**Kick-off: indoor police patrol and guide robot**

Police units in hospitals and stations lack people for routine rounds. They want a robot in police livery that patrols public halls, checks faces and skin temperature, speaks to visitors and leads them to a desk or ward. It carries no cargo and needs no arms. We plan 200 a year.

**Size and movement**
- At most 600 mm wide, 1,750 mm high and 70 kg. It must turn on the spot within an 800 mm circle.
- 1 m/s on level floors, 5 degree ramps, door strips up to 5 mm.
- From 1 m/s on a dry floor it stops within 0.5 m on the level and 1 m down the ramp, also when power fails. It then holds there.
- 8 hours on a charge.

**People**
- The screen's middle is 1.1 to 1.4 m above the floor. The screen must face visitors up to 40 degrees to each side, 20 up and 10 down, and take a 10 N finger push.
- A camera near the top covers 300 degrees round, from 10 down to 80 up.
- A push of 100 N at 1.3 m should not topple it.
- It has a stop button within easy reach, stops when it touches someone, and leaves no gaps that trap fingers. ISO 13482 applies.
- Staff can free it and push it away without power or tools.

**Sites**
- Floors are mopped daily.
- Existing docks have two flat contacts 36 mm apart, 114 mm above the floor. They give up to 29.2 V and 10 A.
- A technician reaches battery and electronics on site with hand tools.

**Cost**
Aim for a build cost of €9,000, with tooling spread over 600 robots. Processes and suppliers are open.

# The design

## What the ramp and the crowd ask

At the 70 kg limit, a 5 degree ramp pulls back with 70 × 9.81 × sin 5° = 60 N. On two 165 mm wheels that is 2.5 N·m each. The push is harder to meet: 100 N at 1.3 m is 130 N·m on a narrow, tall body. So the mass goes low, and the wheels go as far out as the skirt allows.

## Layout choices

| Question | Chosen | Alternative, and why it loses |
|---|---|---|
| Drive | Two hub motors on the middle axle, four fixed omni casters | Swivel casters: a 30 mm trail can move a contact inward, which costs 589 N × 30/1,300 = 14 N of push |
| Wheel mounting | Sprung arms | Rigid axles: at the foot of a ramp the drive wheels would hang 7 mm clear |
| Facing a visitor | Screen on a pan and tilt neck | Turning the whole robot: it cannot tilt the screen, and it moves the base beside people's feet |
| Tower | Four aluminium uprights with shelves, light skin | Load-bearing skin: it could not come off for wiring |
| Large shells | Vacuum forming | Injection moulding: a steel mould for a skin over 1 m high weighs too much on 600 robots |

The base is 500 mm across, and 590 over the bumper. Filling the permitted 600 mm would move the casters out by 5 mm and raise the tipping push only from about 71 to 73 N. That still misses 100 N and takes space from the crowd, but a falling robot can hurt someone. So the base must become squarer, within the 600 mm and the 800 mm circle, until the casters touch 100 × 1,300/589 = 221 mm from the centre of mass on every side, plus what leaning costs. Mass, ramp stop and arm travel must then be worked out again, and the corners drawn: the casters touch at least 221 × √2 = 313 mm out there, which leaves at most 87 mm inside the circle for leaning, wheel, skin and bumper.

## Keeping both drive wheels on the floor

The casters touch 173 mm ahead of the axle and 154 behind. Over a 5 degree crest the axle must move 173 × 154/327 × tan 5° = 7 mm. Each arm pivots 110 mm ahead of the axle and allows about 11 mm each way, between a rubber buffer and a pad.

The spring has 3.2 mm wire and 11 coils, 8.2 N/mm, and is fitted 13 mm short: 106 N. With the 34 N hub motor and the arm, a tyre carries about 145 N. The ramp then needs a friction of 60/290 = 0.21.

The motors give 5 N·m rated against 2.5. Spring-applied brakes of 4 N·m give 2 × 4/0.0825 = 97 N at the floor.

## A neck that people will poke

The screen and its arm weigh about 1 kg, 90 mm from the tilt axis: 0.9 N·m. A 10 N push at the housing's lower edge adds 1.1. The joint actuator gives 0.1 N·m × 36 × 0.85 = 3 N·m. Pan sees 10 N × 117 mm = 1.2 N·m against 2 when someone presses the side button with the screen tilted 25° up. Both actuators have brakes, so the screen stays put without power.

The pan bearings, two 6805, stand 15 mm apart between centres. Weight and a push at the screen's top edge partly cancel; even added up they make only 0.9 + 10 × 0.242 = 3.3 N·m, or 220 N on each. That is small against this size's static rating of about 2,600 N.

A tongue joins the screen arm to its hub through a window in the tilt drum. A curved 1 mm shutter runs 0.4 mm off the drum and keeps the window covered at every tilt.

The camera's ball and lens, about 60 g at 20 mm, need 0.012 N·m; the tilt drive gives 0.08. Both camera axes use small geared steppers with 4:1 spur gears. A slip ring in the hollow spindle spares the leads from winding up.

## Stopping without trusting the computer

A bought two-channel safety relay reads the stop button, the brake release and a watchdog contact. It drops two contactors in series and sets all wheel and neck brakes. The bumper's tape switch acts through a relay on the servo driver's forward limit, so the robot can then only back away. The bumper is round and the screen flat, so the screen's side edges, 64 mm off the middle, set its depth of 45 mm: there it reaches √(295² - 64²) = 288 mm forward, 5 more than the level screen. At 17 mm the screen would lead it there by 24 mm and touch first. A quarter-turn knob at the rear frees both wheels by Bowden cables.

Three driving rules are set in the computer:

- The screen turns ahead and level before the wheels start, and stays so while they run.
- Near people the robot drives at 0.3 m/s, from which it stops in 0.36 × 0.3² = 0.03 m at 70 kg, without brake delay. Slowing at 0.5 m/s² takes (1² - 0.3²)/(2 × 0.5) = 0.91 m and 1.4 s, in which someone walking up at 1.3 m/s comes 1.82 m nearer, so it begins 3 m before anyone ahead. Down a ramp, where the screen leads the bumper, it halts 0.5 m before them.
- A ramp is barred from its mopping time until staff confirm on the screen that it is dry.

## Eight hours

I estimate 149 W on patrol: computers, screen and sensors 76, wheels 20, lamps 16, brakes and relays 14, neck and camera 7, fans and sound 6, conversion 10. The dock's 29.2 V suits an eight-cell lithium iron phosphate pack. At 25.6 V and 60 Ah it holds 1,536 Wh; with a tenth kept back, 1,382/149 = 9.3 hours. The 13 kg pack lies on the floor plate, where it helps stability.

## Materials and processes at 200 a year

| Pieces | Material | Process, and what it asks |
|---|---|---|
| Tower halves, front shell, rear ring, liner, hatch | ABS | Vacuum formed; the tower's roof falls 1.2° from the seam to leave the tool |
| Base shells, deck | ABS sheet | Laser-cut; the base is bent hot, so its walls may curve only one way |
| Chest cap, its liner, pedestal, seam bosses | ABS | Injection moulded; small moulds, drafted bosses |
| Sensor pods, camera yoke, cover and ball | PA12 | Powder printed; no tooling for intricate shapes |
| Bumper | Rubber | Moulded |
| Floor plate; upper plate | Steel S235, 6 mm; aluminium 6061, 8 mm | Laser-cut, drilled in jigs |
| Wheel arms, clevises, screen arm and housing | Aluminium 6061 | Milled |
| Posts, neck socket, ring, sleeve, drum | Aluminium 6061 | Turned; ring, sleeve and drum also milled |
| Pivot pins; bushes | Stainless 303; phosphor bronze | Turned |
| Uprights; shelves | Aluminium 6063; 5052 | Sawn profile; laser-cut and bent |
| Mast | Steel S235 | Box tube and plates, welded |
| Brackets, bumper carrier, battery tray | Steel DC01 | Laser-cut; bent or rolled |
| Camera gears; pinions | Acetal; brass | Hobbed |

Motors, actuators, casters, battery, computers, lidar, cameras, lamps and switches are bought.

## Leads, assembly and service

Cables climb between the uprights. The neck's leads run up beside the mast and inside both joints, small plug first.

1. Fit wheels, battery tray and low sensors to the floor plate.
2. Build the upper plate, posts, uprights and loaded shelves as one frame, and bolt it on.
3. Close the tower halves, then add mast and front shells.
4. Build up neck, screen and camera.
5. Slide in the battery from behind; close the base and hatch.

Six screws open the hatch to the computer, boards and fuses. Four free the rear base shell. The service panel and a bar then come off, and the pack slides out by its handle.

## Check against the brief

| Target | Verdict |
|---|---|
| Width, height | Met: 590 and about 1,563 mm |
| Mass 70 kg | 60 kg estimated; to be weighed |
| Turning circle | Met: 0.67 m with the screen turned and tilted to its worst |
| 1 m/s, ramp | Torque met, 2.5 of 5 N·m; drive to be tested |
| 5 mm strips | To be tested |
| Stop on the level | 0.31 m calculated at 60 kg, 0.36 at 70, without brake delay; to be tested |
| Stop down the ramp | 0.66 m at 60 kg, 0.94 at 70, without brake delay. The metre leaves 0.15 s for that at 60 kg but only 0.02 at 70, where the brakes must be stronger; to be tested |
| Hold on the ramp | Met: 2.5 of 4 N·m |
| 8 hours | 9.3 calculated; to be tested |
| Dock | Contacts 36 mm apart at 114 mm, but only 1.5 mm proud of the base; docking to be tested |
| Screen | Met: middle at 1,242 mm; 45° each side, 25 up, 15 down; push takes 2 of 3 N·m in tilt, 1.2 of 2 in pan |
| Camera | Met: 350° round, 15 down, 90 up |
| Faces, skin temperature, speech | Camera, thermal sensor, microphones and speakers fitted; to be tested |
| Police livery | Not in the model yet |
| 100 N push | **Missed:** 589 N × 156/1,300 = 71 N forward and an estimated 68 N sideways, less what leaning on its springs costs; it starts to lean at about 30 N |
| Stop button, touch stop, ISO 13482 | **Missed** for touch: it stops only at the front, so a second bumper and tape switch on the rear shell must close the ring. Each must stop turning and driving its way, but let the robot draw straight off; the dock contacts must reach past the rear one on springs that give way to a leg. Stop button at 1,325 mm, but 225 mm behind the bumper's front, and the screen hangs before it when turned left: it must move or get a twin; ISO 13482 to be assessed |
| Freeing by hand | Release knob needs neither power nor tools; whether its 12 mm of cable travel frees both brakes is to be tested |
| Finger gaps | Neck window covered; the 16 mm lidar slot admits a finger and needs a pane that the lidar sees through; the rest to be tested |
| Mopped floors | Sealed wheel bearings, mostly coated, plated or stainless steel low down; wheel arms, axle caps and clevises are bare aluminium and must be powder-coated, with their fits masked, against alkaline cleaners; to be tested |
| Site access | Met for battery, computer, boards and fuses; reach to the safety relay and regulator, which lie below the hatch, to be tested |
| €9,000 | Not costed: parts, labour and tooling must be priced before release; formed shells, laser-cut plates and bought drives serve it |

**Weak spots**
- The low push limit is the price of a slim base, and too high.
- After a touch at full speed the robot can still roll on by about 0.3 m, as in the stop on the level. The slower pace near people prevents this only if sensors and computer notice them, so a safety-rated scanner must do the slowing.
- Of the bumper's 5 mm lead on the level screen, 1 mm goes before its rib meets the tape switch; whether the switch closes within the other 4 is to be tested.
- The screen would lead the bumper by up to 38 mm when turned and tilted, so it depends on the rule that keeps it ahead and level while driving. Even then someone who leans over the bumper can meet the screen first. Down a 5 degree ramp so can someone upright, as the robot leans with the slope and the screen's top edge leads by about 1,313 × sin 5° - 5 = 109 mm. The depth cameras must guard it, but they do so only through the computer: the screen needs a touch switch of its own.
- The arms pivot 36 mm above the floor, so braking takes some load off the tyres. It uses a friction of 48.5/(145 - 48.5 × 36/110) = 0.38. A freshly mopped ramp may stretch the stop to an estimated 1.3 m, and at 70 kg a friction under 60/(290 - 60 × 36/110) = 0.22 would not stop it at all. Barring the ramp until it dries relies on the staff's word, and a spill that nobody reports stays a risk until tyres are found that keep the 0.38 in the wet.
- A pack aged to 80% is flat after 8.2 hours, with no reserve. To keep the tenth back, it must be replaced at 8 × 149/1,382 = 86%.
- The bumper's steel backing may bend for good if the wheels push at peak torque away from its stays; it needs more of them, or thicker steel.

**Open points, not yet in the model that follows**
- Wider footing, touch stop all round and on the screen, safety-rated slowing, a stop button in easy reach, a pane in the lidar slot, and brakes that suit 70 kg: these hold up its release.
- Police livery, coated wheel arms, axle caps and clevises, and a stiffer bumper backing.

design.py (build123d, millimetres) builds the pieces and their assembly, and ends with product, the parts list, where each made piece names the folder of its shop programs. Its other words: bodies: what moves as one, the first standing still; joins: how the copies of a body hold; joints: a tree, each at 0 in the pose drawn; stops: copies that meet at the end of a range; couples: gears, screws, belts and cables; rolls: how it runs on the floor; springs: their two ends; cables: drawn only; order: each copy with the way it comes from, and how far; show: about six seconds of the product at work; along: threaded on before the wire is fixed; yearly: how many are made in a year; spec: the ratings, loads, sizes and flows of such a product; drives: what moves each axis; tools: tool points with their payload. Part 1 of 5:

FILE: design.py
"""Indoor police patrol and guide robot. X is forward, Y left, Z up; the origin is on the floor under the middle of the base."""

import functools
from math import acos, asin, atan, atan2, cos, degrees, hypot, pi, radians, sin, sqrt, tan

from build123d import *


def polar(r, angle):
    return r * cos(radians(angle)), r * sin(radians(angle))


def circle_of(d, count, start=0):
    return [polar(d / 2, start + 360 * k / count) for k in range(count)]


def grid(dx, dy, x=0, y=0):
    return [(x + i * dx / 2, y + j * dy / 2) for i in (-1, 1) for j in (-1, 1)]


def both(points):
    """The points and their mirror images across the first axis."""
    return [(x, side * y) for x, y in points for side in (-1, 1)]


def column(x, top, pitch, *names):
    return {name: (x, top - pitch * k) for k, name in enumerate(names)}


# ---------------------------------------------------------------- sizes: skin
BASE_R, WALL, SEAM = 250, 3, 1
SKIRT_Z, WAIST_Z, DECK_Z, RIM_Z, CHEST_Z = 24, 300, 335, 339, 885
SLOT_Z, SLOT_H, SLOT_ANGLE = 236, 16, 75
POD_ANGLE, POD_TOP, POD_LIP, POD_ROOT = 39, (249, 43, 148), (266, 45, 124), (240, 66, 90)  # corners: out, across, up
POD_WINDOW, POD_WALL, PANE_T, POD_LENSES = (70, 14), 2, 1.5, [(x, 0) for x in (4, 16, 28)]
POD_LAND = 0.8  # its rim ends in a land all round
POD_OPENING = [(47, 114), (47, 128), (40, 143), (-40, 143), (-47, 128), (-47, 114)]  # behind the pod
BUMPER_ANGLE, BUMPER_Z, BUMPER_H, BUMPER_D, BUMPER_WALL = 88, 40, 26, 45, 2.5  # it stands 5 ahead of the level screen's side edges
RIM_SWEEP = [(50, RIM_Z), (45, 343), (39, 354), (35, 367), (31, 386), (28, 407), (23.5, 467), (20.7, 552), (19.4, 640), (18.7, 800)]  # the crease: degrees from the front, height
CREASE_R = 6
RIDGE, CREST, LINER_EDGE = (9, 10), (12.9, 14.3), (3, 32)  # the rim's section: past the crease, deep under the skin
LINER_R, LINER_WALL, LINER_KNEE, LINER_LIP = BASE_R - LINER_EDGE[1], 3, 6, 12.5
BEND_Z, BEND_R, LEAN, CAP_LENGTH, CAP_CORNER = 905, 110, 38.5, 171, 36
HOOD = [(240, 829), (278, 796), (261, 778), (278, 760), (236, 728)]  # side view: root, brow, throat, lip, root
HOOD_HALF, HOOD_FLARE, HOOD_BLEND, HOOD_WINDOW = 44, 12, 8, (64, 8, 787.5)
SONAR_Z, SONAR_D, MIC_SLOT = 668, 14, (72, 5)
BASE_SONAR_Z, SIDE_SONARS, REAR_SONARS = 193, (62, -62), (160, -160)  # degrees from the front
TOWER_R, TOWER_TOP_R, TOWER_Z, TOWER_FILLET = 180, 170, 1406, 45
ROOF_DRAFT = 1.2  # the roof falls away from the seam
FACE_X, SCOOP_R, SCOOP_END, SCOOP_EDGE = 53, 172, (190, 755), 6
SEAM_SCREW_Z, SEAM_SCREW_IN, SEAM_HOLE = [366 + 237 * k for k in range(5)], 11.5, 8
STROBE, STROBE_PITCH = (130, 31, 11), 112
STROBES = [(a, z) for a in (-58, 58) for z in (538, 709)] + [(a, 420) for a in (-140, 140)]  # degrees from the front, height
SPEAKER_ANGLE, SPEAKER_Z, GRILLE_D, GRILLE_SLOTS, GRILLE_W = 59, 418, 50, 9, 2
STOP_Y, STOP_Z, STOP_HOLE, GUARD_T = 97, 1325, 16.2, 2
(HATCH_VENTS, VENTS), VENT = ([z + 12 * k for k in range(5)] for z in (520, 1230)), (110, 5)  # slots in the tower's back
HATCH, HATCH_Z, HATCH_SCREW_Z, HATCH_LUG, HATCH_SCREW_IN = (196, 720), 760, (445, 760, 1075), (36, 24, 8), 10  # in the tower's back
DECK_R, DECK_FRONT_R, BEAD = (165, LINER_R - 0.1), 224, 0.7  # the edging's bead catches under the deck
DECK_SCREWS = both([polar(201, a) for a in (15, 75, 105, 165)])  # the foremost and rearmost pairs
FOOT_SLOT, CABLE_SLOT = 16, 24  # in the rear roof, under the pedestal's flange
NECK_X, NECK_D, TILT_Z = 178, 70, 1241
COLLAR_D, COLLAR_H, COLLAR_BEAD = 82, 4, 2.2
CAMERA_X, CAMERA_Z, HEAD_R = -25, 1524, 40
PEDESTAL_D, PEDESTAL_TOP_D, PEDESTAL_Z, FLANGE, FLANGE_PITCH = 150, 141, 1473, 150, 124
COVER_SCREW_ANGLE, COVER_SCREW_Z, CAP_SCREW_Z, LINER_SCREW_Z = 13, 860, 897, (400, 490, 560, 820)  # from behind, through the liner
SERVICE_WINDOW = (88, 132, 163)  # wide, high, its middle, in the back of the base
CARRIER_ANGLE, CARRIER_H, CARRIER_T, CARRIER_SCREWS, TAPE_HOLE = 86, 18, 3, (-83, -19, 19, 83), 8
TAPE_T, RIB_GAP = 4, 1  # the bumper's rib stands this far off the tape switch
LUG_R, LUG_T, LUG_W, LUG_H, LUG_HOLE = 229, 4, 20, 24, 16  # angles that hold the shells to the plates
FLOOR_LUGS, TOP_LUGS, RING_LUGS, REAR_FLOOR_LUGS, REAR_TOP_LUGS = ([side * a for a in angles for side in (-1, 1)] for angles in ((20, 62), (56, 80), (100, 155), (150,), (145,)))
LAP_ARC, LAP_Z, SHELL_HOLE = 7, (30, 288), 5  # strips behind the base's seams, and the wide holes for the M4 screws of the shells
EAR_T, EAR_SLOT, BOSS_WALL = 3, 8, 2  # the ear between the tower's bosses, slotted for the shells' shrinkage and warmth

# ---------------------------------------------------------------- sizes: chassis
FLOOR_Z, FLOOR_T, FLOOR_R, UPPER_T = 86, 6, 243, 8
FLOOR_TOP, UPPER_Z = FLOOR_Z + FLOOR_T, WAIST_Z - UPPER_T
POST_D, POSTS = 20, both([(116, 108), (-99, 108), (-114, 202)])
WHEEL_R, WHEEL_W, TRACK, AXLE_D, AXLE_FLATS = 82.5, 45, 400, 16, 14
# The low pivot adds 0.33 of a tyre's thrust to its load, and takes as much off in braking; all six wheels stay down either way.
ARM_Y, ARM_W, PIVOT_X, PIVOT_Z, PIVOT_R, ARM_TOP = 144, 30, 110, 36, 12, 106
ARM_BUMP, ARM_DROOP = 6, 5.5  # a wheel rises 11 and falls 11; the crest of a 5 degree slope asks 7, a door strip 10
AXLE_SCREWS, CAP_T, CLAMP_GAP = [(-17, 0), (17, 0)], 10, 0.5
PIN_D, PIN_LENGTH, BUSH_D, BUSH_FLANGE = 10, 50, 14, 1.5
CLEVIS, CLEVIS_FLOOR, CLEVIS_GAP = (30, PIN_LENGTH, FLOOR_Z - PIVOT_Z + PIVOT_R), 18, ARM_W + 2 * BUSH_FLANGE + 0.2
CLEVIS_SCREWS, CLEVIS_DOWELS, DOWEL, DOWEL_SEAT = grid(16, 34), both([(0, 13)]), (4, 12), 7
DOWEL_PRESS = 3.99  # the clevis' reamed holes, tight on an ISO 2338 m6 dowel
DOWEL_SLIP = 4.1  # pressed into the clevis, the dowels slip into these reamed holes in the floor plate, and hold the wheel's direction within 0.25 degrees
SPRING_X, SPRING_Z, SPRING = 0, 103, dict(wire=3.2, outer=26, active_coils=11, free_length=93, fitted_length=80)  # 106 N as fitted: with the wheel's weight, 144 N on its tyre
STOP_PAD, DROOP_X, BUFFER, BUFFER_STUD, BUMP_X = (10, 3), -66, (20, 10), 10, -84
PAD_FACE_R, PRONG_T, WELL_X = STOP_PAD[0] / 2 - 0.8, 12, (-58, 70)
# Omni casters keep their footprint whichever way it drives, and stand as far out as the skirt lets them.
CASTERS, CASTER_R, CASTER_OFFSET, CASTER_SCREWS, CASTER_T = both([(-140, 134), (159, 107)]), 40, 14, grid(40, 48), 2.5
STAYS, STAY_T, STAY_SCREWS = (-48, -10, 10, 48), 10, [(203, 0), (226, 0)]  # behind the bumper, degrees from the front
GLOW_R = (235, 242)  # the light strip under the floor plate
BATTERY, BATTERY_X, TRAY_T, TRAY_H = (290, 165, 165), -20, 1.5, 50  # it slides out backward
CLAMP_T, CLAMP_W, CLAMP_LIP, CLAMP_FOOT, CLAMP_SCREWS, PAD_SQUEEZE = 2.5, 80, 122, 170, both([(161, 25)]), 0.5  # from the battery's middle
TRAY_SCREWS, BAR_H, BAR_SCREWS, BAR_PADS = both([(-162, 95)]), 26, both([(0, 98)]), both([(0, 70)])
DRIVER_X, DRIVER_SCREWS = -155, grid(83, 128)
CONTACTORS_AT, CONTACTOR_SCREWS, CONTACTOR_STUDS = [(-140, -150), (-70, -165)], [(-21, 0), (21, 0)], [(-9, 0), (9, 0)]  # these hang under the upper plate
RESISTORS_AT, RESISTOR_SCREWS = [(-65, 170), (0, -185)], [(-9.15, -9.9), (9.15, 9.9)]
DIODE_AT, DIODE_SCREWS = (-135, 152), [(-26, 0), (26, 0)]
RELAY_X, RELAY_SCREWS, REGULATOR_X = -95, both([(0, 63)]), 90
LEAD_HOLE, MOTOR_LEADS, TAPE_LEAD, GLOW_LEADS = 14, both([(-66, 98)]), (70, -98), [(70, 98), (-112, 180)]  # cable holes in the floor plate
RISER_HOLE, RISERS, SHAFTS = 36, both([(-25, 120)]), both([(85, 95)])  # and in the upper plate
AISLE = 90  # cables run along here, between the battery and the posts
CLINCH_HOLE = 5.4  # for M4 self-clinching nuts
PANEL_X, PANEL_T, PANEL_W, PANEL_TONGUE, PANEL_SCREWS = -238, 2.5, 96, 40, [(y, UPPER_Z - LUG_HOLE) for y in (-34, 34)]
PANEL_PARTS, RELEASE_Z, RELEASE_HOLE = [(y, z) for z in (178, 148) for y in (-27, 0, 27)], 208, 22.3
CONTACTS, STEM_D, BLOCK, BLOCK_SCREWS = [(-18, 114), (18, 114)], 8, (84, 28, 10), [(-36, 114), (36, 114)]
LIDAR_X, LIDAR_Z, LIDAR_SCREWS, LIDAR_FEET, LIDAR_LIFT = 190, 196, grid(43, 43), [(149, 0), *both([(200, 37)])], 10
BRIDGE_TOP, BRIDGE_SCREWS = LIDAR_Z - 3 - LIDAR_LIFT, grid(42, 114, 176)
DEPTH_CAMERA, DEPTH_SCREWS, POD_SETBACK, POD_BRACKET_SCREWS = (71, 14, 11), [(-8, 3), (8, 3)], 8.6, [(212, 0), (228, 0)]

# ---------------------------------------------------------------- sizes: tower frame and neck mast
UPRIGHT, UPRIGHT_Y, UPRIGHT_X = (40, 20), 120, (EAR_T / 2 + 20, -70)
UPRIGHTS = both([(x, UPRIGHT_Y) for x in UPRIGHT_X])
UPRIGHT_BOLTS = [(x + dx, y) for x, y in UPRIGHTS for dx in (-10, 10)]
STANDOFF, TOP_Z, TOP_T = 32, 1359, 5
SHELF_Z, SHELF_T, SHELF_X, SHELF_BOLTS = (470, 630, 780, 1000), 3, (-110, 46), [(UPRIGHT_X[0] + 10, -15), (UPRIGHT_X[1] - 10, -15)]
COMPUTER_Z, POWER_Z, ROUTER_Z, MOTION_Z = SHELF_Z
UNIT_X, UNIT_Y, UNIT_SCREWS = 6, 52, grid(60, 80)
COMPUTER_SCREWS, MIDDLE_SCREWS = grid(60, 2 * UNIT_Y + 80), both([(0, 36)])
FANS, FAN_SCREWS = both([(-70, 62)]), grid(50, 50)
COMB_SCREW_Z = (410, 900, 1270)
POWER_BOARD, MOTION_BOARD, BOARD_SCREWS, BOARD_T, BOARD_LIFT = (110, 194), (80, 194), COMPUTER_SCREWS + MIDDLE_SCREWS, 1.6, 8
SPEAKER_SCREWS, SPEAKER_DEPTH = circle_of(58, 4, 45), 12
MAST, MAST_R, MAST_X, MAST_PLATE, NECK_Z = (20, 50, 3), 4, 231, 6, 930
MAST_BOLTS, CHEST_SCREW_Z = both([(223, 58), (232, 37)]), (752, 770)  # all four bolts stand in front of the liner
MICROPHONE, MICROPHONE_Z, MICROPHONE_SCREWS = (66, 8, 3), 888, [(-15, 0), (15, 0)]

# ---------------------------------------------------------------- sizes: neck and screen
RING_Z, RING_TOP, COLLAR_TOP, SLEEVE_D, DRUM_HALF, DUST_GAP = 1104, 1125.6, 1135, 57, 46, 0.6
BEARING, SPACER = (25, 37, 7), 8  # 6805
SOCKET_BORE, SOCKET_SCREWS, RING_SCREWS = 56, circle_of(63, 4, 45), circle_of(62, 6, 30)
ACTUATOR_SCREWS, OUTPUT_SCREWS, PILOT_D, OUTPUT_H = circle_of(48, 6), circle_of(18, 4, 45), 34, 6
PAN_Z = RING_Z - 10  # the pan actuator's flange
PAN_SEAT = PAN_Z + OUTPUT_H + 2 * BEARING[2] + SPACER
RETAINER_SCREWS, RETAINER_T, STOP_PIN, STOP_PIN_R, SLEEVE_FLOOR = [polar(22, a) for a in (-105, 0, 105)], 3, (5, 10), 24, 1134
PAN_RANGE, TILT_UP, TILT_DOWN, OVERRUN = 45, 25, 15, 3
DRUM_SCREW_Y, DRUM_BORE, DRUM_SEAT, HUB_LENGTH, HUB_FLAT = 24.5, 62, 31.3, 31, 13
END_SCREWS, TONGUE, ARM_BOLTS, ARM_CABLE = [polar(27.5, a) for a in (74, 180, 286)], (12, 23, 15), (7, 23), 6.5  # tongue: high, wide, its middle
DRUM_WINDOW = [NECK_D / 2 * sin(radians(a + OVERRUN) + asin(TONGUE[0] / NECK_D)) for a in (TILT_UP, TILT_DOWN)]
SHUTTER_R, SHUTTER_T, SHUTTER_ARC, SHUTTER_W, SHUTTER_PLAY = NECK_D / 2 + 0.4, 1, (-57, 54), 32, 0.6  # it keeps the drum's window covered at every tilt
LEAD_SLOT = (-10, -14, 20, 8, 25)  # under the drum, past the actuator's flange: its middle, length, width, and its floor from the axis
ARM_HALF, SCREEN_X, SCREEN_Z, SCREEN, SCREEN_R, SCREEN_FLOOR, BEZEL_T = 29, 263, 1242, (128, 222, 20), 9, 3, 1.5
DISPLAY, DISPLAY_DROP, THERMAL, BUTTON_Z = (107.6, 172.2), 1.5, (48, 18, 18), -69
DISPLAY_FRAME, GASKET_T = (DISPLAY[0] + 9, DISPLAY[1] + 10), 1
DISPLAY_SCREWS, PRY_NOTCH = grid(109, 160, 0, -DISPLAY_DROP), (1.5, 1.5)
SCREEN_SCREWS, TERMINAL_SCREWS, THERMAL_SCREWS = grid(40, 28, 0, 1), grid(92, 52, 0, 58), [(-16, 10), (16, 10)]

# ---------------------------------------------------------------- sizes: pan-tilt camera
HEAD_CHEEK, HEAD_LIP = (27, 2), (2.5, 38.5, 5)  # the round foot of each flat: radius, centre; the lip over the slot: width, radius, centre
HEAD_Z, HEAD_WALL, HEAD_FLAT, HEAD_SLOT, BALL_R, BALL_HALF, TURRET_D = 1481, 2, 35.5, 36, 37, 20, 72
PEDESTAL_WALL, FLANGE_Z, FOOT_Z = 2.5, TOWER_Z + SEAM, TOP_Z + TOP_T + STANDOFF
PEDESTAL_ROOT = (1.5, 2)  # radii where the drum meets the flange, outside and inside
CAMERA_SEAT, CAMERA_GEAR_Z, CAMERA_BOARD_Z, CAMERA_BOARD_D = 1454, 1442, 1433.4, 126
PAN_GEARS, TILT_GEARS, BACKLASH = (0.8, 80, 20), (0.5, 68, 17), 0.16  # module, wheel, pinion; each tooth is thinned by this share of the module
PAN_CENTRES, TILT_CENTRES = (m * (a + b) / 2 for m, a, b in (PAN_GEARS, TILT_GEARS))
STEPPER_X, STEPPER_Z, STEPPER_D, HOUSING_D, COLLAR_PLAY, GEAR_SPIGOT = -PAN_CENTRES - 8, 1451, 28, 44, 0.2, 2
STEPPER_SCREWS, HOUSING_SCREWS, GEAR_SCREWS, TURRET_SCREWS = both([(STEPPER_X, 17.5)]), circle_of(53, 3), circle_of(19.5, 3), circle_of(35, 3, 60)
CAMERA_BOARD_SCREWS, SLIP_RING_SCREWS = [polar(58, a) for a in (-125, -45, 45, 125)], both([(0, 10)])
CHEEK, TILT_MOTOR_ANGLE, TILT_MOTOR_Y, TILT_GEAR_Y = (24, 28), 44 * 360 / TILT_GEARS[1], 17, 19.5
TILT_MOTOR_EARS, LENS_SCREWS, COVER_SCREWS, COVER_SCREW_H = both([(0, 10)]), [(9, 0), (18, 0)], (150, 210), 1486
CAMERA_PAN, CAMERA_TILT, TILT_LUG, TILT_STOP = (-175, 175), (-19, 94), 40, 18  # the tilt finds its zero against the lower stop, and works 4 degrees inside both
BALL_OPENING, BALL_LEADS = (128, 249), 226  # degrees from the lens; the leads enter where the ball is open at every tilt

# ---------------------------------------------------------------- sizes: the plugs on the three boards
POWER_PLUGS = ({"supply": (-26, 82), "regulator": (-26, 37), "relay outputs": (-14, -24), "relay inputs": (16, -82), "lidar": (49, 26), "sense": (49, 8)} | column(-26, 18, 12, "computer", "motion", "amplifier")
               | column(49, 78, 13, "router", "switch", "camera") | column(-48, -38, 30, "neck", "driver") | column(47, -12, 20, "stop", "release", "bumper", "reset") | column(-14, -52, 22, "contactor 1", "contactor 2"))
MOTION_PLUGS = (column(-34, 77, 14, "supply", "strobe 3", "strobe 4", "strobe 6", "floor light 1", "floor light 2", "fan 2", "fan 1", "strobe 1", "strobe 2", "strobe 5", "charger")
                | column(34, 77, 15, "computer", "battery", "neck", "driver", "sense", "dock", "sonar 1", "sonar 2", "sonar 3", "sonar 4", "sonar 5"))
HOME_SENSOR, HOME_HOLE = (25, 0), 6  # the sensor on the camera board, 6 high, sees this hole in the pan gear from 1 below
CAMERA_PLUGS = {"supply": (0, -55), "slip ring": (0, 55), "stepper": (-46, 28)}  # the first two face down


# ---------------------------------------------------------------- features
ADD, CUT, COMMON = Mode.ADD, Mode.SUBTRACT, Mode.INTERSECT
CLEAR = {2: 2.4, 2.5: 2.9, 3: 3.4, 4: 4.5, 5: 5.5, 6: 6.6}  # ISO 273 clearance holes
PITCH = {2: 0.4, 2.5: 0.45, 3: 0.5, 4: 0.7, 5: 0.8, 6: 1, 8: 1.25}
SIDE = Plane((0, 0, 0), x_dir=(1, 0, 0), z_dir=(0, -1, 0))  # x and z as seen from the right; its normal is -y
FRONT = Plane.YZ  # y and z as seen from the front; its normal is +x
MIDDLE = [(0, 0)]


def radial(angle, z=0, r=0):
    """A plane that faces outward at that angle from the front: x across, y up."""
    return Plane((*polar(r, angle), z), x_dir=(*polar(1, angle + 90), 0), z_dir=(*polar(1, angle), 0))


def rod(d, z0, z1, at=MIDDLE, on=Plane.XY, mode=ADD):
    with BuildSketch(on.offset(z0)) as sketch, Locations(*at):
        Circle(d / 2)
    extrude(sketch.sketch, z1 - z0, dir=on.z_dir, mode=mode)


def bore(d, z0, z1, at=MIDDLE, on=Plane.XY):
    rod(d, z0, z1, at, on, CUT)


def tapped(d, mouth, depth, at=MIDDLE, on=Plane.XY):
    """A blind tapped hole; the drill goes three pitches deeper than the thread."""
    bore(d, mouth, mouth + depth, at, on)
    bore(round(d - PITCH[d], 2), mouth, mouth + depth + 3 * PITCH[d] * depth / abs(depth), at, on)


def countersunk(d, top, depth, at=MIDDLE):
    """A clearance hole for an ISO 10642 screw."""
    bore(CLEAR[d], top - depth, top, at)
    with Locations(*[(x, y, top) for x, y in at]):
        Cone(d / 2, 1.12 * d, 0.62 * d, align=(Align.CENTER, Align.CENTER, Align.MAX), mode=CUT)


def pad(length, width, z0, z1, r=0, at=MIDDLE, on=Plane.XY, mode=ADD):
    """A rectangle with corner radius r, extruded from z0 to z1."""
    with BuildSketch(on.offset(z0)) as sketch, Locations(*at):
        if 2 * r >= min(length, width):
            SlotOverall(max(length, width), min(length, width), rotation=90 * (width > length))
        elif r:
            RectangleRounded(length, width, r)
        else:
            Rectangle(length, width)
    extrude(sketch.sketch, z1 - z0, dir=on.z_dir, mode=mode)


def block(x0, x1, y0, y1, z0, z1, mode=ADD):
    pad(abs(x1 - x0), abs(y1 - y0), z0, z1, at=[((x0 + x1) / 2, (y0 + y1) / 2)], mode=mode)


def outline(points, on=Plane.XY):
    """A polygon; a third number rounds that corner."""
    with BuildSketch(on) as sketch:
        with BuildLine():
            Polyline(*[p[:2] for p in points], close=True)
        make_face()
        for x, y, r in (p for p in points if len(p) > 2):
            fillet(sketch.vertices().sort_by_distance((x, y, 0))[0], r)
    return sketch.sketch


def prism(points, z0, z1, on=Plane.XY, mode=ADD):
    extrude(outline(points, on.offset(z0)), z1 - z0, dir=on.z_dir, mode=mode)


def turned(profile, mode=ADD, start=0, arc=360):
    """A profile of (radius, z) revolved about Z."""
    revolve(outline(profile, Plane((0, 0, 0), x_dir=(*polar(1, start), 0), z_dir=(*polar(1, start - 90), 0))), Axis.Z, arc, mode=mode)


def ring(r0, r1, z0, z1, mode=ADD, start=0, arc=360):
    turned([(r0, z0), (r1, z0), (r1, z1), (r0, z1)], mode, start, arc)


def beside(points, distance):
    """An open polyline moved to its left."""
    ways = [(Vector(b[:2]) - Vector(a[:2])).normalized() for a, b in zip(points, points[1:])]
    lefts = [Vector(-w.Y, w.X) for w in (ways[0], *ways, ways[-1])]
    return [tuple(Vector(p[:2]) + (a + b) * (distance / (1 + a.dot(b))))[:2] for p, a, b in zip(points, lefts, lefts[1:])]


def folded(points, t, z0, z1, on=Plane.XY):
    """Sheet of thickness t that lies to the left of a polyline, bent at an inner radius of t."""
    other = beside(points, t)
    left = [(b[0] - a[0]) * (c[1] - b[1]) > (b[1] - a[1]) * (c[0] - b[0]) for a, b, c in zip(points, points[1:], points[2:])]
    near = [points[0], *[(*p, 2 * t if k else t) for p, k in zip(points[1:], left)], points[-1]]
    far = [other[0], *[(*p, t if k else 2 * t) for p, k in zip(other[1:], left)], other[-1]]
    prism(near + far[::-1], z0, z1, on)


# ---------------------------------------------------------------- skin: the front shell and its black liner
BEND_AXIS = Axis((BASE_R - BEND_R, 0, BEND_Z), (0, -1, 0))
BEND_END = BEND_Z + BEND_R * radians(LEAN)
SHIELD_HALF = BASE_R * radians(RIM_SWEEP[-1][0])
CHAMFER = RIDGE[0] / RIDGE[1]


def skin(u, v, depth=0):
    """The point u across and v up the front of the robot, which leans back above the chest."""
    x, y = polar(BASE_R - depth, degrees(u / BASE_R))
    lean, arm, on = min(max(v - BEND_Z, 0) / BEND_R, radians(LEAN)), x - BASE_R + BEND_R, max(v - BEND_END, 0)
    return Vector(BASE_R - BEND_R + arm * cos(lean) - on * sin(lean), y, min(v, BEND_Z) + arm * sin(lean) + on * cos(lean))


@functools.cache
def crease(cap=False):
    """Stations along the crease of the rim, on the flat skin: each place, and the way out of the shell there."""
    with BuildLine() as line:
        if cap:
            top = BEND_END + CAP_LENGTH
            FilletPolyline((-SHIELD_HALF, CHEST_Z - 30), (-SHIELD_HALF, top), (SHIELD_HALF, top), (SHIELD_HALF, CHEST_Z - 30), radius=CAP_CORNER)
        else:
            sweep = [(-BASE_R * radians(a), z) for a, z in RIM_SWEEP]
            Line((-BASE_R * radians(100), RIM_Z), sweep[0])
            Spline(*sweep, tangents=((1, 0), (0, 1)), tangent_scalars=(1, 1))
            Line(sweep[-1], (-SHIELD_HALF, CHEST_Z + 15))
    path = Wire(line.edges())
    return [(path @ (k / 80), (path % (k / 80)).rotate(Axis.Z, 90)) for k in range(81)]


def rim_curve(past, depth, cap=False, side=1):
    return [skin(side * (p.X + out.X * past), p.Y + out.Y * past, depth) for p, out in crease(cap)]


def trimmed(body, a, b, cap=False, reach=(-3, 36)):
    """What lies on the shell's side of the face that runs round the rim through the section points a and b."""
    for side in (1,) if cap else (1, -1):
        rails = [Edge.make_spline(rim_curve(a[0] + (b[0] - a[0]) * (d - a[1]) / (b[1] - a[1]), d, cap, side), parameters=list(range(81))) for d in reach]
        parts = body.split(Face.make_surface_from_curves(*rails), keep=Keep.ALL)
        body = min(parts, key=lambda s: s.distance_to(skin(0, BEND_Z, CREST[1]))) if cap else max(parts, key=lambda s: s.vertices().sort_by(Axis.Y)[-1].Y - s.vertices().sort_by(Axis.Y)[0].Y)
    return body


def slab(deep0, deep1, cap=False, z0=WAIST_Z + SEAM / 2, z1=CHEST_Z - SEAM / 2):
    """The layer between two depths under the skin, before the rim is cut."""
    with BuildPart() as part:
        if cap:
            ring(BASE_R - deep1, BASE_R - deep0, z0, BEND_Z, start=-30, arc=60)
            revolve(part.faces().sort_by(Axis.Z)[-1], BEND_AXIS, LEAN)
            up = Vector(-sin(radians(LEAN)), 0, cos(radians(LEAN)))
            extrude(max(part.faces().filter_by(GeomType.PLANE), key=lambda f: f.normal_at().dot(up)), CAP_LENGTH + 45)
        else:
            ring(BASE_R - deep1, BASE_R - deep0, z0, z1, start=-96, arc=192)
    return part.solid()


def white(deep0, deep1, inset=0, cap=False, **ends):
    """A layer of the shell as far as the rim's chamfer, which is moved in by inset."""
    back = inset * hypot(1, CHAMFER)
    return trimmed(slab(deep0, deep1, cap, **ends), (-back, 0), (RIDGE[0] - back, RIDGE[1]), cap)


def formed_front(inset, deep, **ends):
    """The same with its crease rounded, as the hot sheet leaves it."""
    body = white(inset, deep, inset, **ends)
    return body.fillet(CREASE_R - inset, [e for e in body.edges() if e.length > 600 and all(abs(hypot((e @ t).X, (e @ t).Y) - BASE_R + inset) < 0.1 for t in (0, 0.5, 1)) and abs(e.center().Y) > 50])


def trim_line():
    """Side view of the formed shell's edge."""
    return [(p.X, p.Z) for p in rim_curve(*RIDGE)]


def behind_trim():
    with BuildSketch(SIDE) as sketch:
        with BuildLine():
            points = trim_line()
            Spline(*points)
            Polyline(points[-1], (points[0][0], points[-1][1]), points[0])
        make_face()
    return Solid.extrude(sketch.sketch.face().moved(Pos(0, -300, 0)), (0, 600, 0))


def hood(inset=0):
    """The hood over the chest camera."""
    side = beside(HOOD, -inset)
    radii = [6 - inset, 3 + inset, 6 - inset]
    half = HOOD_HALF - inset / cos(radians(HOOD_FLARE))
    with BuildPart() as part:
        prism([side[0], *[(*p, r) for p, r in zip(side[1:], radii)], side[-1], (236 - 3 * inset / WALL, 778)], -70, 70, SIDE)
        tip, flare = HOOD[1][0], tan(radians(HOOD_FLARE))
        prism([(tip + 5, half - 5 * flare), (tip - 60, half + 60 * flare), (tip - 60, -half - 60 * flare), (tip + 5, 5 * flare - half)], 700, 850, mode=COMMON)
        fillet([e for e in part.edges() if abs(e.center().Y) > 30 and e.center().X > 242], 5 - inset)
    return part.part


def hooded_front(inset, deep, **ends):
    """The front with its hood blended in."""
    with BuildPart() as part:
        add(formed_front(inset, deep, **ends))
        add(hood(inset))
        on_skin = lambda e: all(abs(hypot((e @ t).X, (e @ t).Y) - BASE_R + inset) < 0.05 for t in (0, 0.5, 1))
        fillet([e for e in part.edges() if HOOD[-1][1] < e.center().Z < HOOD[0][1] and abs(e.center().Y) < 70 and on_skin(e)], HOOD_BLEND + inset)
    return part.part


def make_front_shell():
    with BuildPart() as part:
        add(hooded_front(0, 20))
        add(hooded_front(WALL, 24, z0=WAIST_Z - 5, z1=CHEST_Z + 5), mode=CUT)
        add(behind_trim(), mode=CUT)
        block(-60, SEAM / 2, -300, 300, 0, 500, CUT)
        pad(*HOOD_WINDOW[:2], BASE_R, BASE_R + 40, 3, [(0, HOOD_WINDOW[2])], FRONT, CUT)
        bore(SONAR_D + 1, BASE_R - 10, BASE_R + 1, [(0, SONAR_Z)], FRONT)
    return part.part


def rim_section():
    """Radius and height of the rear ring's section."""
    top, inner = RIM_Z + RIDGE[0], WALL * hypot(1, CHAMFER)
    return [(BASE_R - WALL, WAIST_Z + SEAM / 2), (BASE_R, WAIST_Z + SEAM / 2), (BASE_R, RIM_Z, CREASE_R), (BASE_R - RIDGE[1], top),
            (BASE_R - RIDGE[1] - inner / CHAMFER, top), (BASE_R - WALL, RIM_Z - inner + WALL * CHAMFER, CREASE_R - WALL)]


def make_rear_ring():
    with BuildPart() as part:
        turned(rim_section(), start=90, arc=180)
        block(-SEAM / 2, 10, -300, 300, 0, 500, CUT)
    return part.part


LINER_INSIDE = [(8, RIDGE[1]), (0.5, LINER_EDGE[1] - LINER_WALL)]  # of the cap's liner


def rim_fillet(body, corner, r):
    """Rounds the edge that runs round the cap through that point of the rim's section."""
    line = Edge.make_spline(rim_curve(*corner, True))
    return body.fillet(r, [e for e in body.edges() if line.distance_to(e @ 0.5) < 0.5])


def black():
    """The cap's liner: a wall on the back of the cap, with a lip that lies on its edge. The corner between them is filleted."""
    z0 = CHEST_Z + SEAM / 2
    with BuildPart() as part:
        add(trimmed(white(RIDGE[1], LINER_EDGE[1], 0.1, True, z0=z0), CREST, LINER_EDGE, True, (5, 36)))
        add(rim_fillet(trimmed(slab(5, LINER_INSIDE[1][1], True, z0 - 5), *LINER_INSIDE, True), LINER_INSIDE[1], LINER_WALL / 2), mode=CUT)
    return part.part


def liner_flank(depth, inset=0):
    """How far past the crease the liner's flange lies at that depth, or a face so far inside it."""
    slope = (CREST[0] - LINER_EDGE[0]) / (LINER_EDGE[1] - CREST[1])
    return CREST[0] - slope * (depth - CREST[1]) - inset * hypot(1, slope)


def tray(top, inset, z0, z1):
    """All that the liner's back encloses up to the depth top, moved in by inset."""
    floor = LINER_EDGE[1] - inset
    body = trimmed(slab(top, floor, z0=z0, z1=z1), *[(liner_flank(depth, inset), depth) for depth in (top, floor)], reach=(top - 2, floor + 2))
    knees = [e for e in body.edges().filter_by(GeomType.BSPLINE) if e.length > 600 and abs(hypot((e @ 0.5).X, (e @ 0.5).Y) - BASE_R + floor) < 0.1]
    return body.fillet(LINER_KNEE - inset, knees)


def make_liner():
    """A formed tray on the back of the front shell; its flange stands out past the shell's edge as a black bead."""
    with BuildPart() as part:
        add(tray(LINER_LIP, 0, WAIST_Z, CHEST_Z - SEAM / 2))
        add(tray(LINER_LIP - 3, LINER_WALL, WAIST_Z - 5, CHEST_Z + 5), mode=CUT)
        ring(1, BASE_R + 5, DECK_Z + SEAM / 2, CHEST_Z, COMMON, -RIM_SWEEP[0][0], 2 * RIM_SWEEP[0][0])
        bore(CLEAR[3], LINER_R - 1, MAST_X, [(0, z) for z in LINER_SCREW_Z], FRONT)
        for angle in (-COVER_SCREW_ANGLE, COVER_SCREW_ANGLE):
            bore(CLEAR[4], LINER_R - 1, LINER_R + 4, on=radial(angle, COVER_SCREW_Z))
    return part.part


EDGING_START = RIM_SWEEP[0][0] + 0.05


def edging_section():
    """An open ring that springs over the deck's edge; spread by hand at one end, it lifts off and bares the rim's screws."""
    top, land, under = RIM_Z + RIDGE[0] + 0.1, BASE_R - CREST[1] - 1, DECK_Z - WALL - 0.4
    return [(BASE_R - RIDGE[1], top), (BASE_R - RIDGE[1], top + 0.8), (BASE_R - CREST[1], RIM_Z + CREST[0]), (LINER_R, RIM_Z + LINER_EDGE[0]), (LINER_R, under),
            (LINER_R - BEAD, under), (LINER_R - BEAD, under - 0.8), (LINER_R + 0.3, under - 2.8), (LINER_R + 3, under - 2.8), (LINER_R + 3, RIM_Z + 1), (land, top - 0.5), (land, top)]


def make_edging():
    with BuildPart() as part:
        turned(edging_section(), start=EDGING_START, arc=360 - 2 * EDGING_START)
    return part.part


def neck_way(deep0, deep1):
    """The hole that lets the neck through a layer of the cap, as the mould forms it from the front."""

    def rim(angle, depth):
        x, y = polar(NECK_D / 2 + 1, angle)
        out, arm = NECK_X + x - BEND_AXIS.position.X, BEND_R - BASE_R + sqrt((BASE_R - depth) ** 2 - y * y)
        return y, BEND_Z + (sqrt(arm**2 - out**2) if out > arm * cos(radians(LEAN)) else (arm - out * cos(radians(LEAN))) / sin(radians(LEAN)))

    halves = [[rim(start + a, depth) for a in range(-90, 91, 10)] for start, depth in ((0, deep1), (180, deep0))]
    with BuildSketch(FRONT.offset(60)) as sketch:
        with BuildLine():
            for half, other in (halves, halves[::-1]):
                Spline(*half)
                Line(half[-1], other[0])
        make_face()
    extrude(sketch.sketch, BASE_R, dir=(1, 0, 0), mode=CUT)


def creased_cap(inset, deep, z0):
    """A layer of the cap, with its crease rounded like the front shell's."""
    return rim_fillet(white(inset, deep, inset, True, z0=z0), (inset * (CHAMFER - hypot(1, CHAMFER)), inset), CREASE_R - inset)


def make_chest_cap():
    with BuildPart() as part:
        add(creased_cap(0, RIDGE[1], CHEST_Z + SEAM / 2))
        add(creased_cap(WALL, RIDGE[1] + 3, CHEST_Z - 5), mode=CUT)
        neck_way(0, WALL)
        pad(MIC_SLOT[0], 2 * MIC_SLOT[1], BASE_R - 12, BASE_R + 1, 2, [(0, CHEST_Z + SEAM / 2)], FRONT, CUT)
    return part.part


def make_cap_liner(drilled=True):
    with BuildPart() as part:
        add(black())
        neck_way(LINER_EDGE[1] - LINER_WALL, LINER_EDGE[1])
        pad(MAST[1] + 8, 41, NECK_X, BASE_R, 3, [(0, NECK_Z + 11.5)], FRONT, CUT)  # for the mast's head and the cables
        pad(NECK_D + 4, MAST_PLATE + 4, NECK_X, BASE_R, 3, [(0, NECK_Z - MAST_PLATE / 2)], FRONT, CUT)
        for angle in (-COVER_SCREW_ANGLE, COVER_SCREW_ANGLE) * drilled:
            bore(CLEAR[4], LINER_R - 1, LINER_R + 4, on=radial(angle, CAP_SCREW_Z))
        bore(CLEAR[3], LINER_R - 1, MAST_X, [(0, CAP_SCREW_Z)], FRONT)
    return part.part


def make_neck_collar():
    """The black bead round the neck where it leaves the cap."""
    with BuildPart() as part:
        add(slab(-COLLAR_H, 0, True, z0=CHEST_Z))
        rod(COLLAR_D, CHEST_Z, TILT_Z, [(NECK_X - 1, 0)], mode=COMMON)
        fillet(max(part.edges(), key=lambda e: e.bounding_box().max.Z), COLLAR_BEAD)
        bore(NECK_D + 0.6, CHEST_Z, TILT_Z, [(NECK_X, 0)])
    return part.part


# ---------------------------------------------------------------- skin: the tower
TAPER = atan((TOWER_R - TOWER_TOP_R) / (TOWER_Z - DECK_Z))


def tower_r(z):
    return TOWER_R - (z - DECK_Z) * tan(TAPER)


def on_tower(angle, z, inset=0):
    """The plane that touches the tower there."""
    return Plane(radial(angle, z, tower_r(z) - inset).location * Rot(-degrees(TAPER), 0, 0))


SEAM_SCREWS = [(side * (tower_r(z) - SEAM_SCREW_IN), z) for z in SEAM_SCREW_Z for side in (-1, 1)]
PEDESTAL_FEET = grid(FLANGE_PITCH, FLANGE_PITCH, CAMERA_X)


def tower_half(side, inset=0, z0=DECK_Z + SEAM):
    """The solid of the front (1) or rear (-1) half, moved in by inset."""
    top, fall = TOWER_Z - inset, tan(radians(ROOF_DRAFT))
    with BuildPart() as part:
        turned([(0, z0), (tower_r(z0) - inset, z0), (tower_r(top + 5) - inset, top + 5), (0, top + 5)], start=90 * (1 - side) - 120, arc=240)
        prism([(-side * 200, top + 200 * fall), (side * 200, top - 200 * fall), (side * 200, top + 20), (-side * 200, top + 20)], -200, 200, SIDE, CUT)
        fillet([e for e in part.faces().sort_by(Axis.Z)[-1].edges() if e.geom_type != GeomType.LINE], TOWER_FILLET - inset)
        if side > 0:
            x, z = SCOOP_END
            foot = z + sqrt(SCOOP_R**2 - (FACE_X + SCOOP_R - x) ** 2)
            with BuildSketch(SIDE) as scoop:
                with Locations((FACE_X + SCOOP_R, foot)):
                    Circle(SCOOP_R + inset)
                    Rectangle(2 * (SCOOP_R + inset), TOWER_Z, align=(Align.CENTER, Align.MIN))
            extrude(amount=200, both=True, mode=CUT)
            fillet([e for e in part.edges(Select.NEW)], SCOOP_EDGE - inset)
        block(-side * 200, -side * 3 if inset else side * SEAM / 2, -200, 200, 0, top + 20, CUT)
    return part.part


def grille():
    """Length and height of each slot of a speaker's patch."""
    heights = [(k - GRILLE_SLOTS // 2) * GRILLE_D / (GRILLE_SLOTS + 0.5) for k in range(GRILLE_SLOTS)]
    return [(round(2 * sqrt((GRILLE_D / 2) ** 2 - h * h)), h) for h in heights]


def tower_shell(side):
    with BuildPart() as part:
        add(tower_half(side))
        add(tower_half(side, WALL, DECK_Z - 5), mode=CUT)
        for angle, z in STROBES:
            if cos(radians(angle)) * side > 0:
                bore(CLEAR[3], -8, 1, both([(0, STROBE_PITCH / 2)]), on_tower(angle, z))
                bore(8, -8, 1, on=on_tower(angle, z))
    return part.part


def make_tower_front():
    with BuildPart() as part:
        add(tower_shell(1))
        bore(10, TOWER_Z - 10, TOWER_Z + 1, [p for p in PEDESTAL_FEET if p[0] > 0])
        bore(STOP_HOLE, FACE_X - 8, FACE_X + 1, [(STOP_Y, STOP_Z)], FRONT)
        for angle in (-SPEAKER_ANGLE, SPEAKER_ANGLE):
            for length, height in grille():
                pad(length, GRILLE_W, TOWER_R - 10, TOWER_R + 1, GRILLE_W / 2, [(0, height)], radial(angle, SPEAKER_Z), CUT)
    return part.part


ROOF_SLOTS = [(CAMERA_X - CABLE_SLOT / 2, 0, CABLE_SLOT), *[(x - 7, y, FOOT_SLOT) for x, y in PEDESTAL_FEET if x < 0]]  # end, middle, width


HATCH_EDGES = [on_tower(side * (180 - degrees(asin(HATCH[0] / 2 / tower_r(z)))), z, WALL).location * Rot(0, 0, 90 * (1 - side)) for z in HATCH_SCREW_Z for side in (1, -1)]  # X points into the opening
HATCH_LUG_R = tower_r(HATCH_SCREW_Z[-1]) - WALL
HATCH_SEAT = Pos(0, 0, -HATCH_LUG_R) * Rot(0, degrees(HATCH_SCREW_IN / HATCH_LUG_R), 0) * Pos(0, 0, HATCH_LUG_R)


def make_tower_rear():
    """Its roof is slotted to the seam, so that it slides on round the pedestal's feet."""
    with BuildPart() as part:
        add(tower_shell(-1))
        bore(SEAM_HOLE, -100, -20, SEAM_SCREWS, FRONT)
        for x, y, width in ROOF_SLOTS:
            block(x, 1, y - width / 2, y + width / 2, TOWER_Z - 10, TOWER_Z + 1, CUT)
        pad(*VENT, -TOWER_R - 1, -140, VENT[1] / 2, [(0, z) for z in VENTS], FRONT, CUT)
        pad(*HATCH, -TOWER_R - 1, -120, VENT[1] / 2, [(0, HATCH_Z)], FRONT, CUT)
    return part.part


def make_hatch():
    """Six screws bare the computer, the router, the fans, and both boards with their plugs and fuses."""
    with BuildPart() as part:
        turned([(tower_r(z) - inset, z) for z, inset in ((DECK_Z, WALL), (DECK_Z, 0), (TOWER_Z, 0), (TOWER_Z, WALL))], start=120, arc=120)
        pad(HATCH[0] - 2 * SEAM, HATCH[1] - 2 * SEAM, -TOWER_R - 1, -120, 0, [(0, HATCH_Z)], FRONT, COMMON)
        pad(*VENT, -TOWER_R - 1, -140, VENT[1] / 2, [(0, z) for z in HATCH_VENTS], FRONT, CUT)
        for edge in HATCH_EDGES:
            bore(SHELL_HOLE, -1, WALL + 1, on=Plane(edge * HATCH_SEAT))
    return part.part


def make_hatch_lug():
    """One half is bonded behind the tower's wall, and the hatch lies on the other."""
    with BuildPart() as part:
        pad(*HATCH_LUG[:2], -HATCH_LUG[2], 0, 3)
        rod(2 * HATCH_LUG_R, -20, 20, [(0, -HATCH_LUG_R)], SIDE, COMMON)
        bore(5, -HATCH_LUG[2] - 1, 1, on=Plane(HATCH_SEAT))
    return part.part


# ---------------------------------------------------------------- skin: the base
def base_shell(side):
    with BuildPart() as part:
        gap = degrees(SEAM / 2 / BASE_R)
        ring(BASE_R - WALL, BASE_R, SKIRT_Z, WAIST_Z - SEAM / 2, start=90 * (1 - side) - 90 + gap, arc=180 - 2 * gap)
    return part.part


def through_base(sketch, angle):
    """Cuts an opening that is drawn on the flat blank, square to the wall."""
    face, on = sketch.face(), radial(angle)
    wires = []
    for r in (BASE_R - 8, BASE_R + 2):
        bent = lambda p: on.from_local_coords((r * tan(p.X / (BASE_R - WALL / 2)), p.Y, r))
        wires.append(Wire([Edge.make_spline([bent(e @ (k / 4)) for k in range(5)]) for e in face.outer_wire().order_edges()]))
    add(Solid.make_loft(wires, ruled=True), mode=CUT)


def service_window():
    return outline([(x, z, 6) for x, z in (grid(*SERVICE_WINDOW[:2], 0, SERVICE_WINDOW[2])[k] for k in (0, 2, 3, 1))])


def make_base_front():
    with BuildPart() as part:
        add(base_shell(1))
        end = SLOT_ANGLE - degrees(SLOT_H / 2 / BASE_R)
        ring(BASE_R - 10, BASE_R + 1, SLOT_Z - SLOT_H / 2, SLOT_Z + SLOT_H / 2, CUT, -end, 2 * end)
        for side in (-1, 1):
            bore(SLOT_H, BASE_R - 10, BASE_R + 1, on=radial(side * end, SLOT_Z))
            through_base(outline([(*p, 3) for p in POD_OPENING]), side * POD_ANGLE)
        for angle in CARRIER_SCREWS:
            bore(CLEAR[3], BASE_R - 5, BASE_R + 1, on=radial(angle, BUMPER_Z))
        bore(TAPE_HOLE, BASE_R - 5, BASE_R + 1, on=radial(0, BUMPER_Z))
        for angle in SIDE_SONARS:
            bore(SONAR_D + 1, BASE_R - 5, BASE_R + 1, on=radial(angle, BASE_SONAR_Z))
    return part.part


REAR_SCREWS = [(a, FLOOR_TOP + LUG_HOLE) for a in REAR_FLOOR_LUGS] + [(a, UPPER_Z - LUG_HOLE) for a in REAR_TOP_LUGS]  # degrees from the front, height

def make_base_rear():
    """Four screws free it, for the battery and the driver."""
    with BuildPart() as part:
        add(base_shell(-1))
        through_base(service_window(), 180)
        for angle, z in REAR_SCREWS:
            bore(SHELL_HOLE, BASE_R - 5, BASE_R + 1, on=radial(angle, z))
        for angle in REAR_SONARS:
            bore(SONAR_D + 1, BASE_R - 5, BASE_R + 1, on=radial(angle, BASE_SONAR_Z))
    return part.part


def make_lap_strip():
    """Cemented to the rear shell, it laps behind the front one."""
    with BuildPart() as part:
        ring(BASE_R - 2 * WALL, BASE_R - WALL, *LAP_Z, start=-LAP_ARC / 2, arc=LAP_ARC)
    return part.part


POD_TILT = degrees(atan((POD_LIP[0] - POD_TOP[0]) / (POD_TOP[2] - POD_LIP[2])))
POD_FACE = Plane(radial(0, (POD_TOP[2] + POD_LIP[2]) / 2, (POD_TOP[0] + POD_LIP[0]) / 2).location * Rot(-POD_TILT, 0, 0))


def pod_body(inset=0):
    left = [Vector(p) for p in (POD_TOP, POD_LIP, POD_ROOT)]
    right = [Vector(p.X, -p.Y, p.Z) for p in left]
    faces = [(left[0], right[0], left[1]), (left[1], right[1], left[2]), (left[0], left[1], left[2]), (right[0], right[2], right[1])]
    with BuildPart() as part:
        block(225, 280, -90, 90, 60, 175)
        for a, b, c in faces:
            split(bisect_by=Plane(a, z_dir=(b - a).cross(c - a)).offset(-inset), keep=Keep.BOTTOM)
    return part.part


def make_pod():
    """Bonded over the opening in the base shell and painted with it; a piece of its own."""
    with BuildPart() as part:
        add(pod_body())
        fillet([e for e in part.edges() if e.bounding_box().max.X > POD_LIP[0] - 1], 2.5)
        bore(2 * (BASE_R + POD_LAND), 0, WAIST_Z)
        extrude(part.faces().filter_by(GeomType.CYLINDER).sort_by(SortBy.AREA)[-1], 2 * POD_LAND, dir=(-1, 0, 0))
        add(pod_body(POD_WALL), mode=CUT)
        bore(2 * BASE_R, 0, WAIST_Z)
        pad(*POD_WINDOW, -4, 1, 1.5, on=POD_FACE, mode=CUT)
    return part.part


def bumper_section(inset=0):
    z0, z1, tip = BUMPER_Z - BUMPER_H / 2 + inset, BUMPER_Z + BUMPER_H / 2 - inset, BASE_R + BUMPER_D - inset
    return [(BASE_R - inset, z0), (tip, z0 + 1, 8 - inset), (tip, z1 - 3, 10 - inset), (BASE_R - inset, z1)]


def make_bumper():
    with BuildPart() as part:
        turned(bumper_section(), start=-BUMPER_ANGLE, arc=2 * BUMPER_ANGLE)
        turned(bumper_section(BUMPER_WALL), CUT, 0.6 - BUMPER_ANGLE, 2 * BUMPER_ANGLE - 1.2)
        tip, root = BASE_R + CARRIER_T + TAPE_T + RIB_GAP, BASE_R + BUMPER_D - BUMPER_WALL / 2
        turned([(tip, BUMPER_Z - 4), (root, BUMPER_Z - 5), (root, BUMPER_Z + 5), (tip, BUMPER_Z + 4)], start=0.3 - BUMPER_ANGLE, arc=2 * BUMPER_ANGLE - 0.6)  # presses the tape switch, and is stout enough not to fold
    return part.part


def make_bumper_carrier():
    with BuildPart() as part:
        ring(BASE_R, BASE_R + CARRIER_T, BUMPER_Z - CARRIER_H / 2, BUMPER_Z + CARRIER_H / 2, start=-CARRIER_ANGLE, arc=2 * CARRIER_ANGLE)
        for angle in CARRIER_SCREWS:
            bore(3, BASE_R - 1, BASE_R + 5, on=radial(angle, BUMPER_Z))
        bore(TAPE_HOLE, BASE_R - 1, BASE_R + 5, on=radial(0, BUMPER_Z))
    return part.part


def make_slot_plate():
    """Above and below the lidar's slot: it stiffens the shell and shades the scan."""
    end = polar(BASE_R, SLOT_ANGLE + 2)
    with BuildPart() as part:
        rod(2 * (BASE_R - WALL), 0, WALL)
        prism([(end[0], -end[1]), (BASE_R + 5, -BASE_R), (BASE_R + 5, BASE_R), end, (175, 34, 5), (LIDAR_X + 33, 34, 5), (LIDAR_X + 33, -34, 5), (175, -34, 5)], -1, 5, mode=COMMON)
    return part.part


def make_pod_window():
    with BuildPart() as part:
        pad(POD_WINDOW[0] + 4, POD_WINDOW[1] + 4, 0, PANE_T, 1.5)
        bore(7, 0, PANE_T, POD_LENSES)
    return part.part


def make_chest_window():
    with BuildPart() as part:
        pad(HOOD_WINDOW[0] + 6, 14.5, 0, PANE_T, 1.5)
    return part.part


def deck_half(side):
    with BuildPart() as part:
        ring(*DECK_R, 0, WALL)
        block(-side * BASE_R, side * SEAM / 2, -BASE_R, BASE_R, 0, WALL, CUT)
        bore(CLEAR[4], 0, WALL, [p for p in DECK_SCREWS if p[0] * side > 0])
    return part.part


def make_deck_front():
    """Wider under the liner, and notched for the mast."""
    with BuildPart() as part:
        add(deck_half(1))
        ring(DECK_R[1] - 1, DECK_FRONT_R, 0, WALL, start=0.5 - EDGING_START, arc=2 * EDGING_START - 1)
        pad(40, 96, -1, 5, 5, [(LINER_R + 21.5, 0)], mode=CUT)
    return part.part


def make_deck_rear():
    return deck_half(-1)


LUG_REACH = sqrt((BASE_R - WALL) ** 2 - (LUG_W / 2) ** 2) - LUG_R


def lug(hole):
    with BuildPart() as part:
        folded([(-8, 0), (LUG_REACH, 0), (LUG_REACH, LUG_H)], LUG_T, -LUG_W / 2, LUG_W / 2, SIDE)
        bore(hole, 0, LUG_T)
    return part.part


def make_shell_lug():
    return lug(4)


def make_rear_lug():
    with BuildPart() as part:
        add(lug(4))
        bore(4, 0, LUG_R, [(0, LUG_HOLE)], FRONT)
    return part.part


def make_ring_lug():
    return lug(SHELL_HOLE)


SHELL_BOSS = [(0, 0), (5.5, 0), (6, 0.5), (6, BASE_R - WALL - LINER_R - LINER_WALL - 0.1), (0, BASE_R - WALL - LINER_R - LINER_WALL - 0.1)]
BOSS_THREAD = 11


def make_shell_boss():
    with BuildPart() as part:
        turned(SHELL_BOSS)
        tapped(4, 0, BOSS_THREAD)
    return part.part


BOSS_R = tower_r(SEAM_SCREW_Z[-1]) - WALL
BOSS_PAD, BOSS_DRAFT = 22, tan(radians(1))
BOSS_SHUT_OFF = 3  # degrees: the pad's face starts on a flat, along which the mould parts; the cement fills the 0.16 that it leaves


def boss_wall():
    """The inside of the tower's wall, seen from a seam screw: Z along the screw, X toward the wall."""
    axis = SEAM_SCREW_IN - WALL - BOSS_R
    with BuildPart() as part:
        rod(2 * BOSS_R, -50, 50, [(axis, -EAR_T / 2)], SIDE)
        split(bisect_by=Plane((axis + sqrt(BOSS_R**2 - (EAR_T / 2) ** 2), 0, 0), z_dir=Vector(1, 0, 0).rotate(Axis.Y, -BOSS_SHUT_OFF)), keep=Keep.BOTTOM)
    return part.part


def boss_blank(length, tube):
    """A tube along a pad that is bonded to the wall, all drafted away from the seam."""
    with BuildPart() as part:
        with BuildSketch(Plane.XZ.offset(-20)) as pad_section:
            with Locations((SEAM_SCREW_IN - WALL - BOSS_R, -EAR_T / 2)):
                Circle(BOSS_R + 1)
            with Locations((SEAM_SCREW_IN - WALL - BOSS_R - 0.1, -EAR_T / 2 + 3)):
                Circle(BOSS_R - BOSS_WALL + 0.1, mode=CUT)
        extrude(amount=40)
        prism([(-BOSS_PAD / 2, 0), (BOSS_PAD / 2, 0), (BOSS_PAD / 2 + length * BOSS_DRAFT, length), (-BOSS_PAD / 2 - length * BOSS_DRAFT, length)], -40, 20, FRONT, COMMON)
        turned([(0, 0), (tube / 2, 0), (tube / 2 + length * BOSS_DRAFT, length), (0, length)])
        prism([(-0.8, 0), (0.8, 0), (0.8 + length * BOSS_DRAFT / 2, length), (-0.8 - length * BOSS_DRAFT / 2, length)], 0, SEAM_SCREW_IN - WALL, FRONT)
        add(boss_wall(), mode=COMMON)
    return part.part


REAR_BOSS, FRONT_BOSS = (50, 11), (14, 9)  # length, diameter
REAR_BOSS_BORE = [(0, -1), (CLEAR[4] / 2, -1), (CLEAR[4] / 2, 2.5), (3.8, 2.5), (3.8 + 60 * BOSS_DRAFT, 62.5), (0, 62.5)]
FRONT_BOSS_BORE = [(0, -1), (2.5, -1), (2.5, 6), (2.7, 20), (0, 20)]


def rear_boss_window(mode):
    """Where the bore nears the wall, it is open toward it."""
    half = [(3.85 + (z - 2.5) * BOSS_DRAFT, z) for z in (27, 62)]
    prism([*half, *[(-y, z) for y, z in half[::-1]]], -1, 12, FRONT, mode)


def make_rear_boss():
    with BuildPart() as part:
        add(boss_blank(*REAR_BOSS))
        turned(REAR_BOSS_BORE, CUT)
        rear_boss_window(CUT)
    return part.part


def make_front_boss():
    with BuildPart() as part:
        add(boss_blank(*FRONT_BOSS))
        turned(FRONT_BOSS_BORE, CUT)
    return part.part


def make_speaker_ring():
    r = tower_r(SPEAKER_Z) - WALL
    with BuildPart() as part:
        ring(26, 32, 0, SPEAKER_DEPTH)
        rod(2 * r, -40, 40, [(0, SPEAKER_DEPTH - WALL - r)], SIDE, COMMON)
        bore(1.7, 0, 5.5, SPEAKER_SCREWS)
    return part.part


def make_stop_guard():
    with BuildPart() as part:
        folded([(-17.5, 13), (-17.5, 0), (17.5, 0), (17.5, 13)], GUARD_T, -16, 16, FRONT)
        bore(STOP_HOLE, 0, GUARD_T)
    return part.part


# ---------------------------------------------------------------- chassis
def shifted(points, x=0, y=0):
    return [(x + a, y + b) for a, b in points]


def patterned(points, places):
    return [p for at in places for p in shifted(points, *at)]


CLEVISES, BUFFERS, FLOOR_LEADS = both([(PIVOT_X, ARM_Y)]), both([(BUMP_X, ARM_Y)]), [*MOTOR_LEADS, TAPE_LEAD, *GLOW_LEADS]
FLOOR_HOLES = {CLEAR[5]: [polar(r, a) for a in STAYS for r, _ in STAY_SCREWS], SHELL_HOLE: [polar(LUG_R, a) for a in FLOOR_LUGS + REAR_FLOOR_LUGS], DOWEL_SLIP: patterned(CLEVIS_DOWELS, CLEVISES)}
FLOOR_TAPS = {6: patterned(CASTER_SCREWS, CASTERS) + BUFFERS, 5: shifted(CLAMP_SCREWS + TRAY_SCREWS, BATTERY_X), 4: BRIDGE_SCREWS + both([polar(r, POD_ANGLE) for r, _ in POD_BRACKET_SCREWS])}
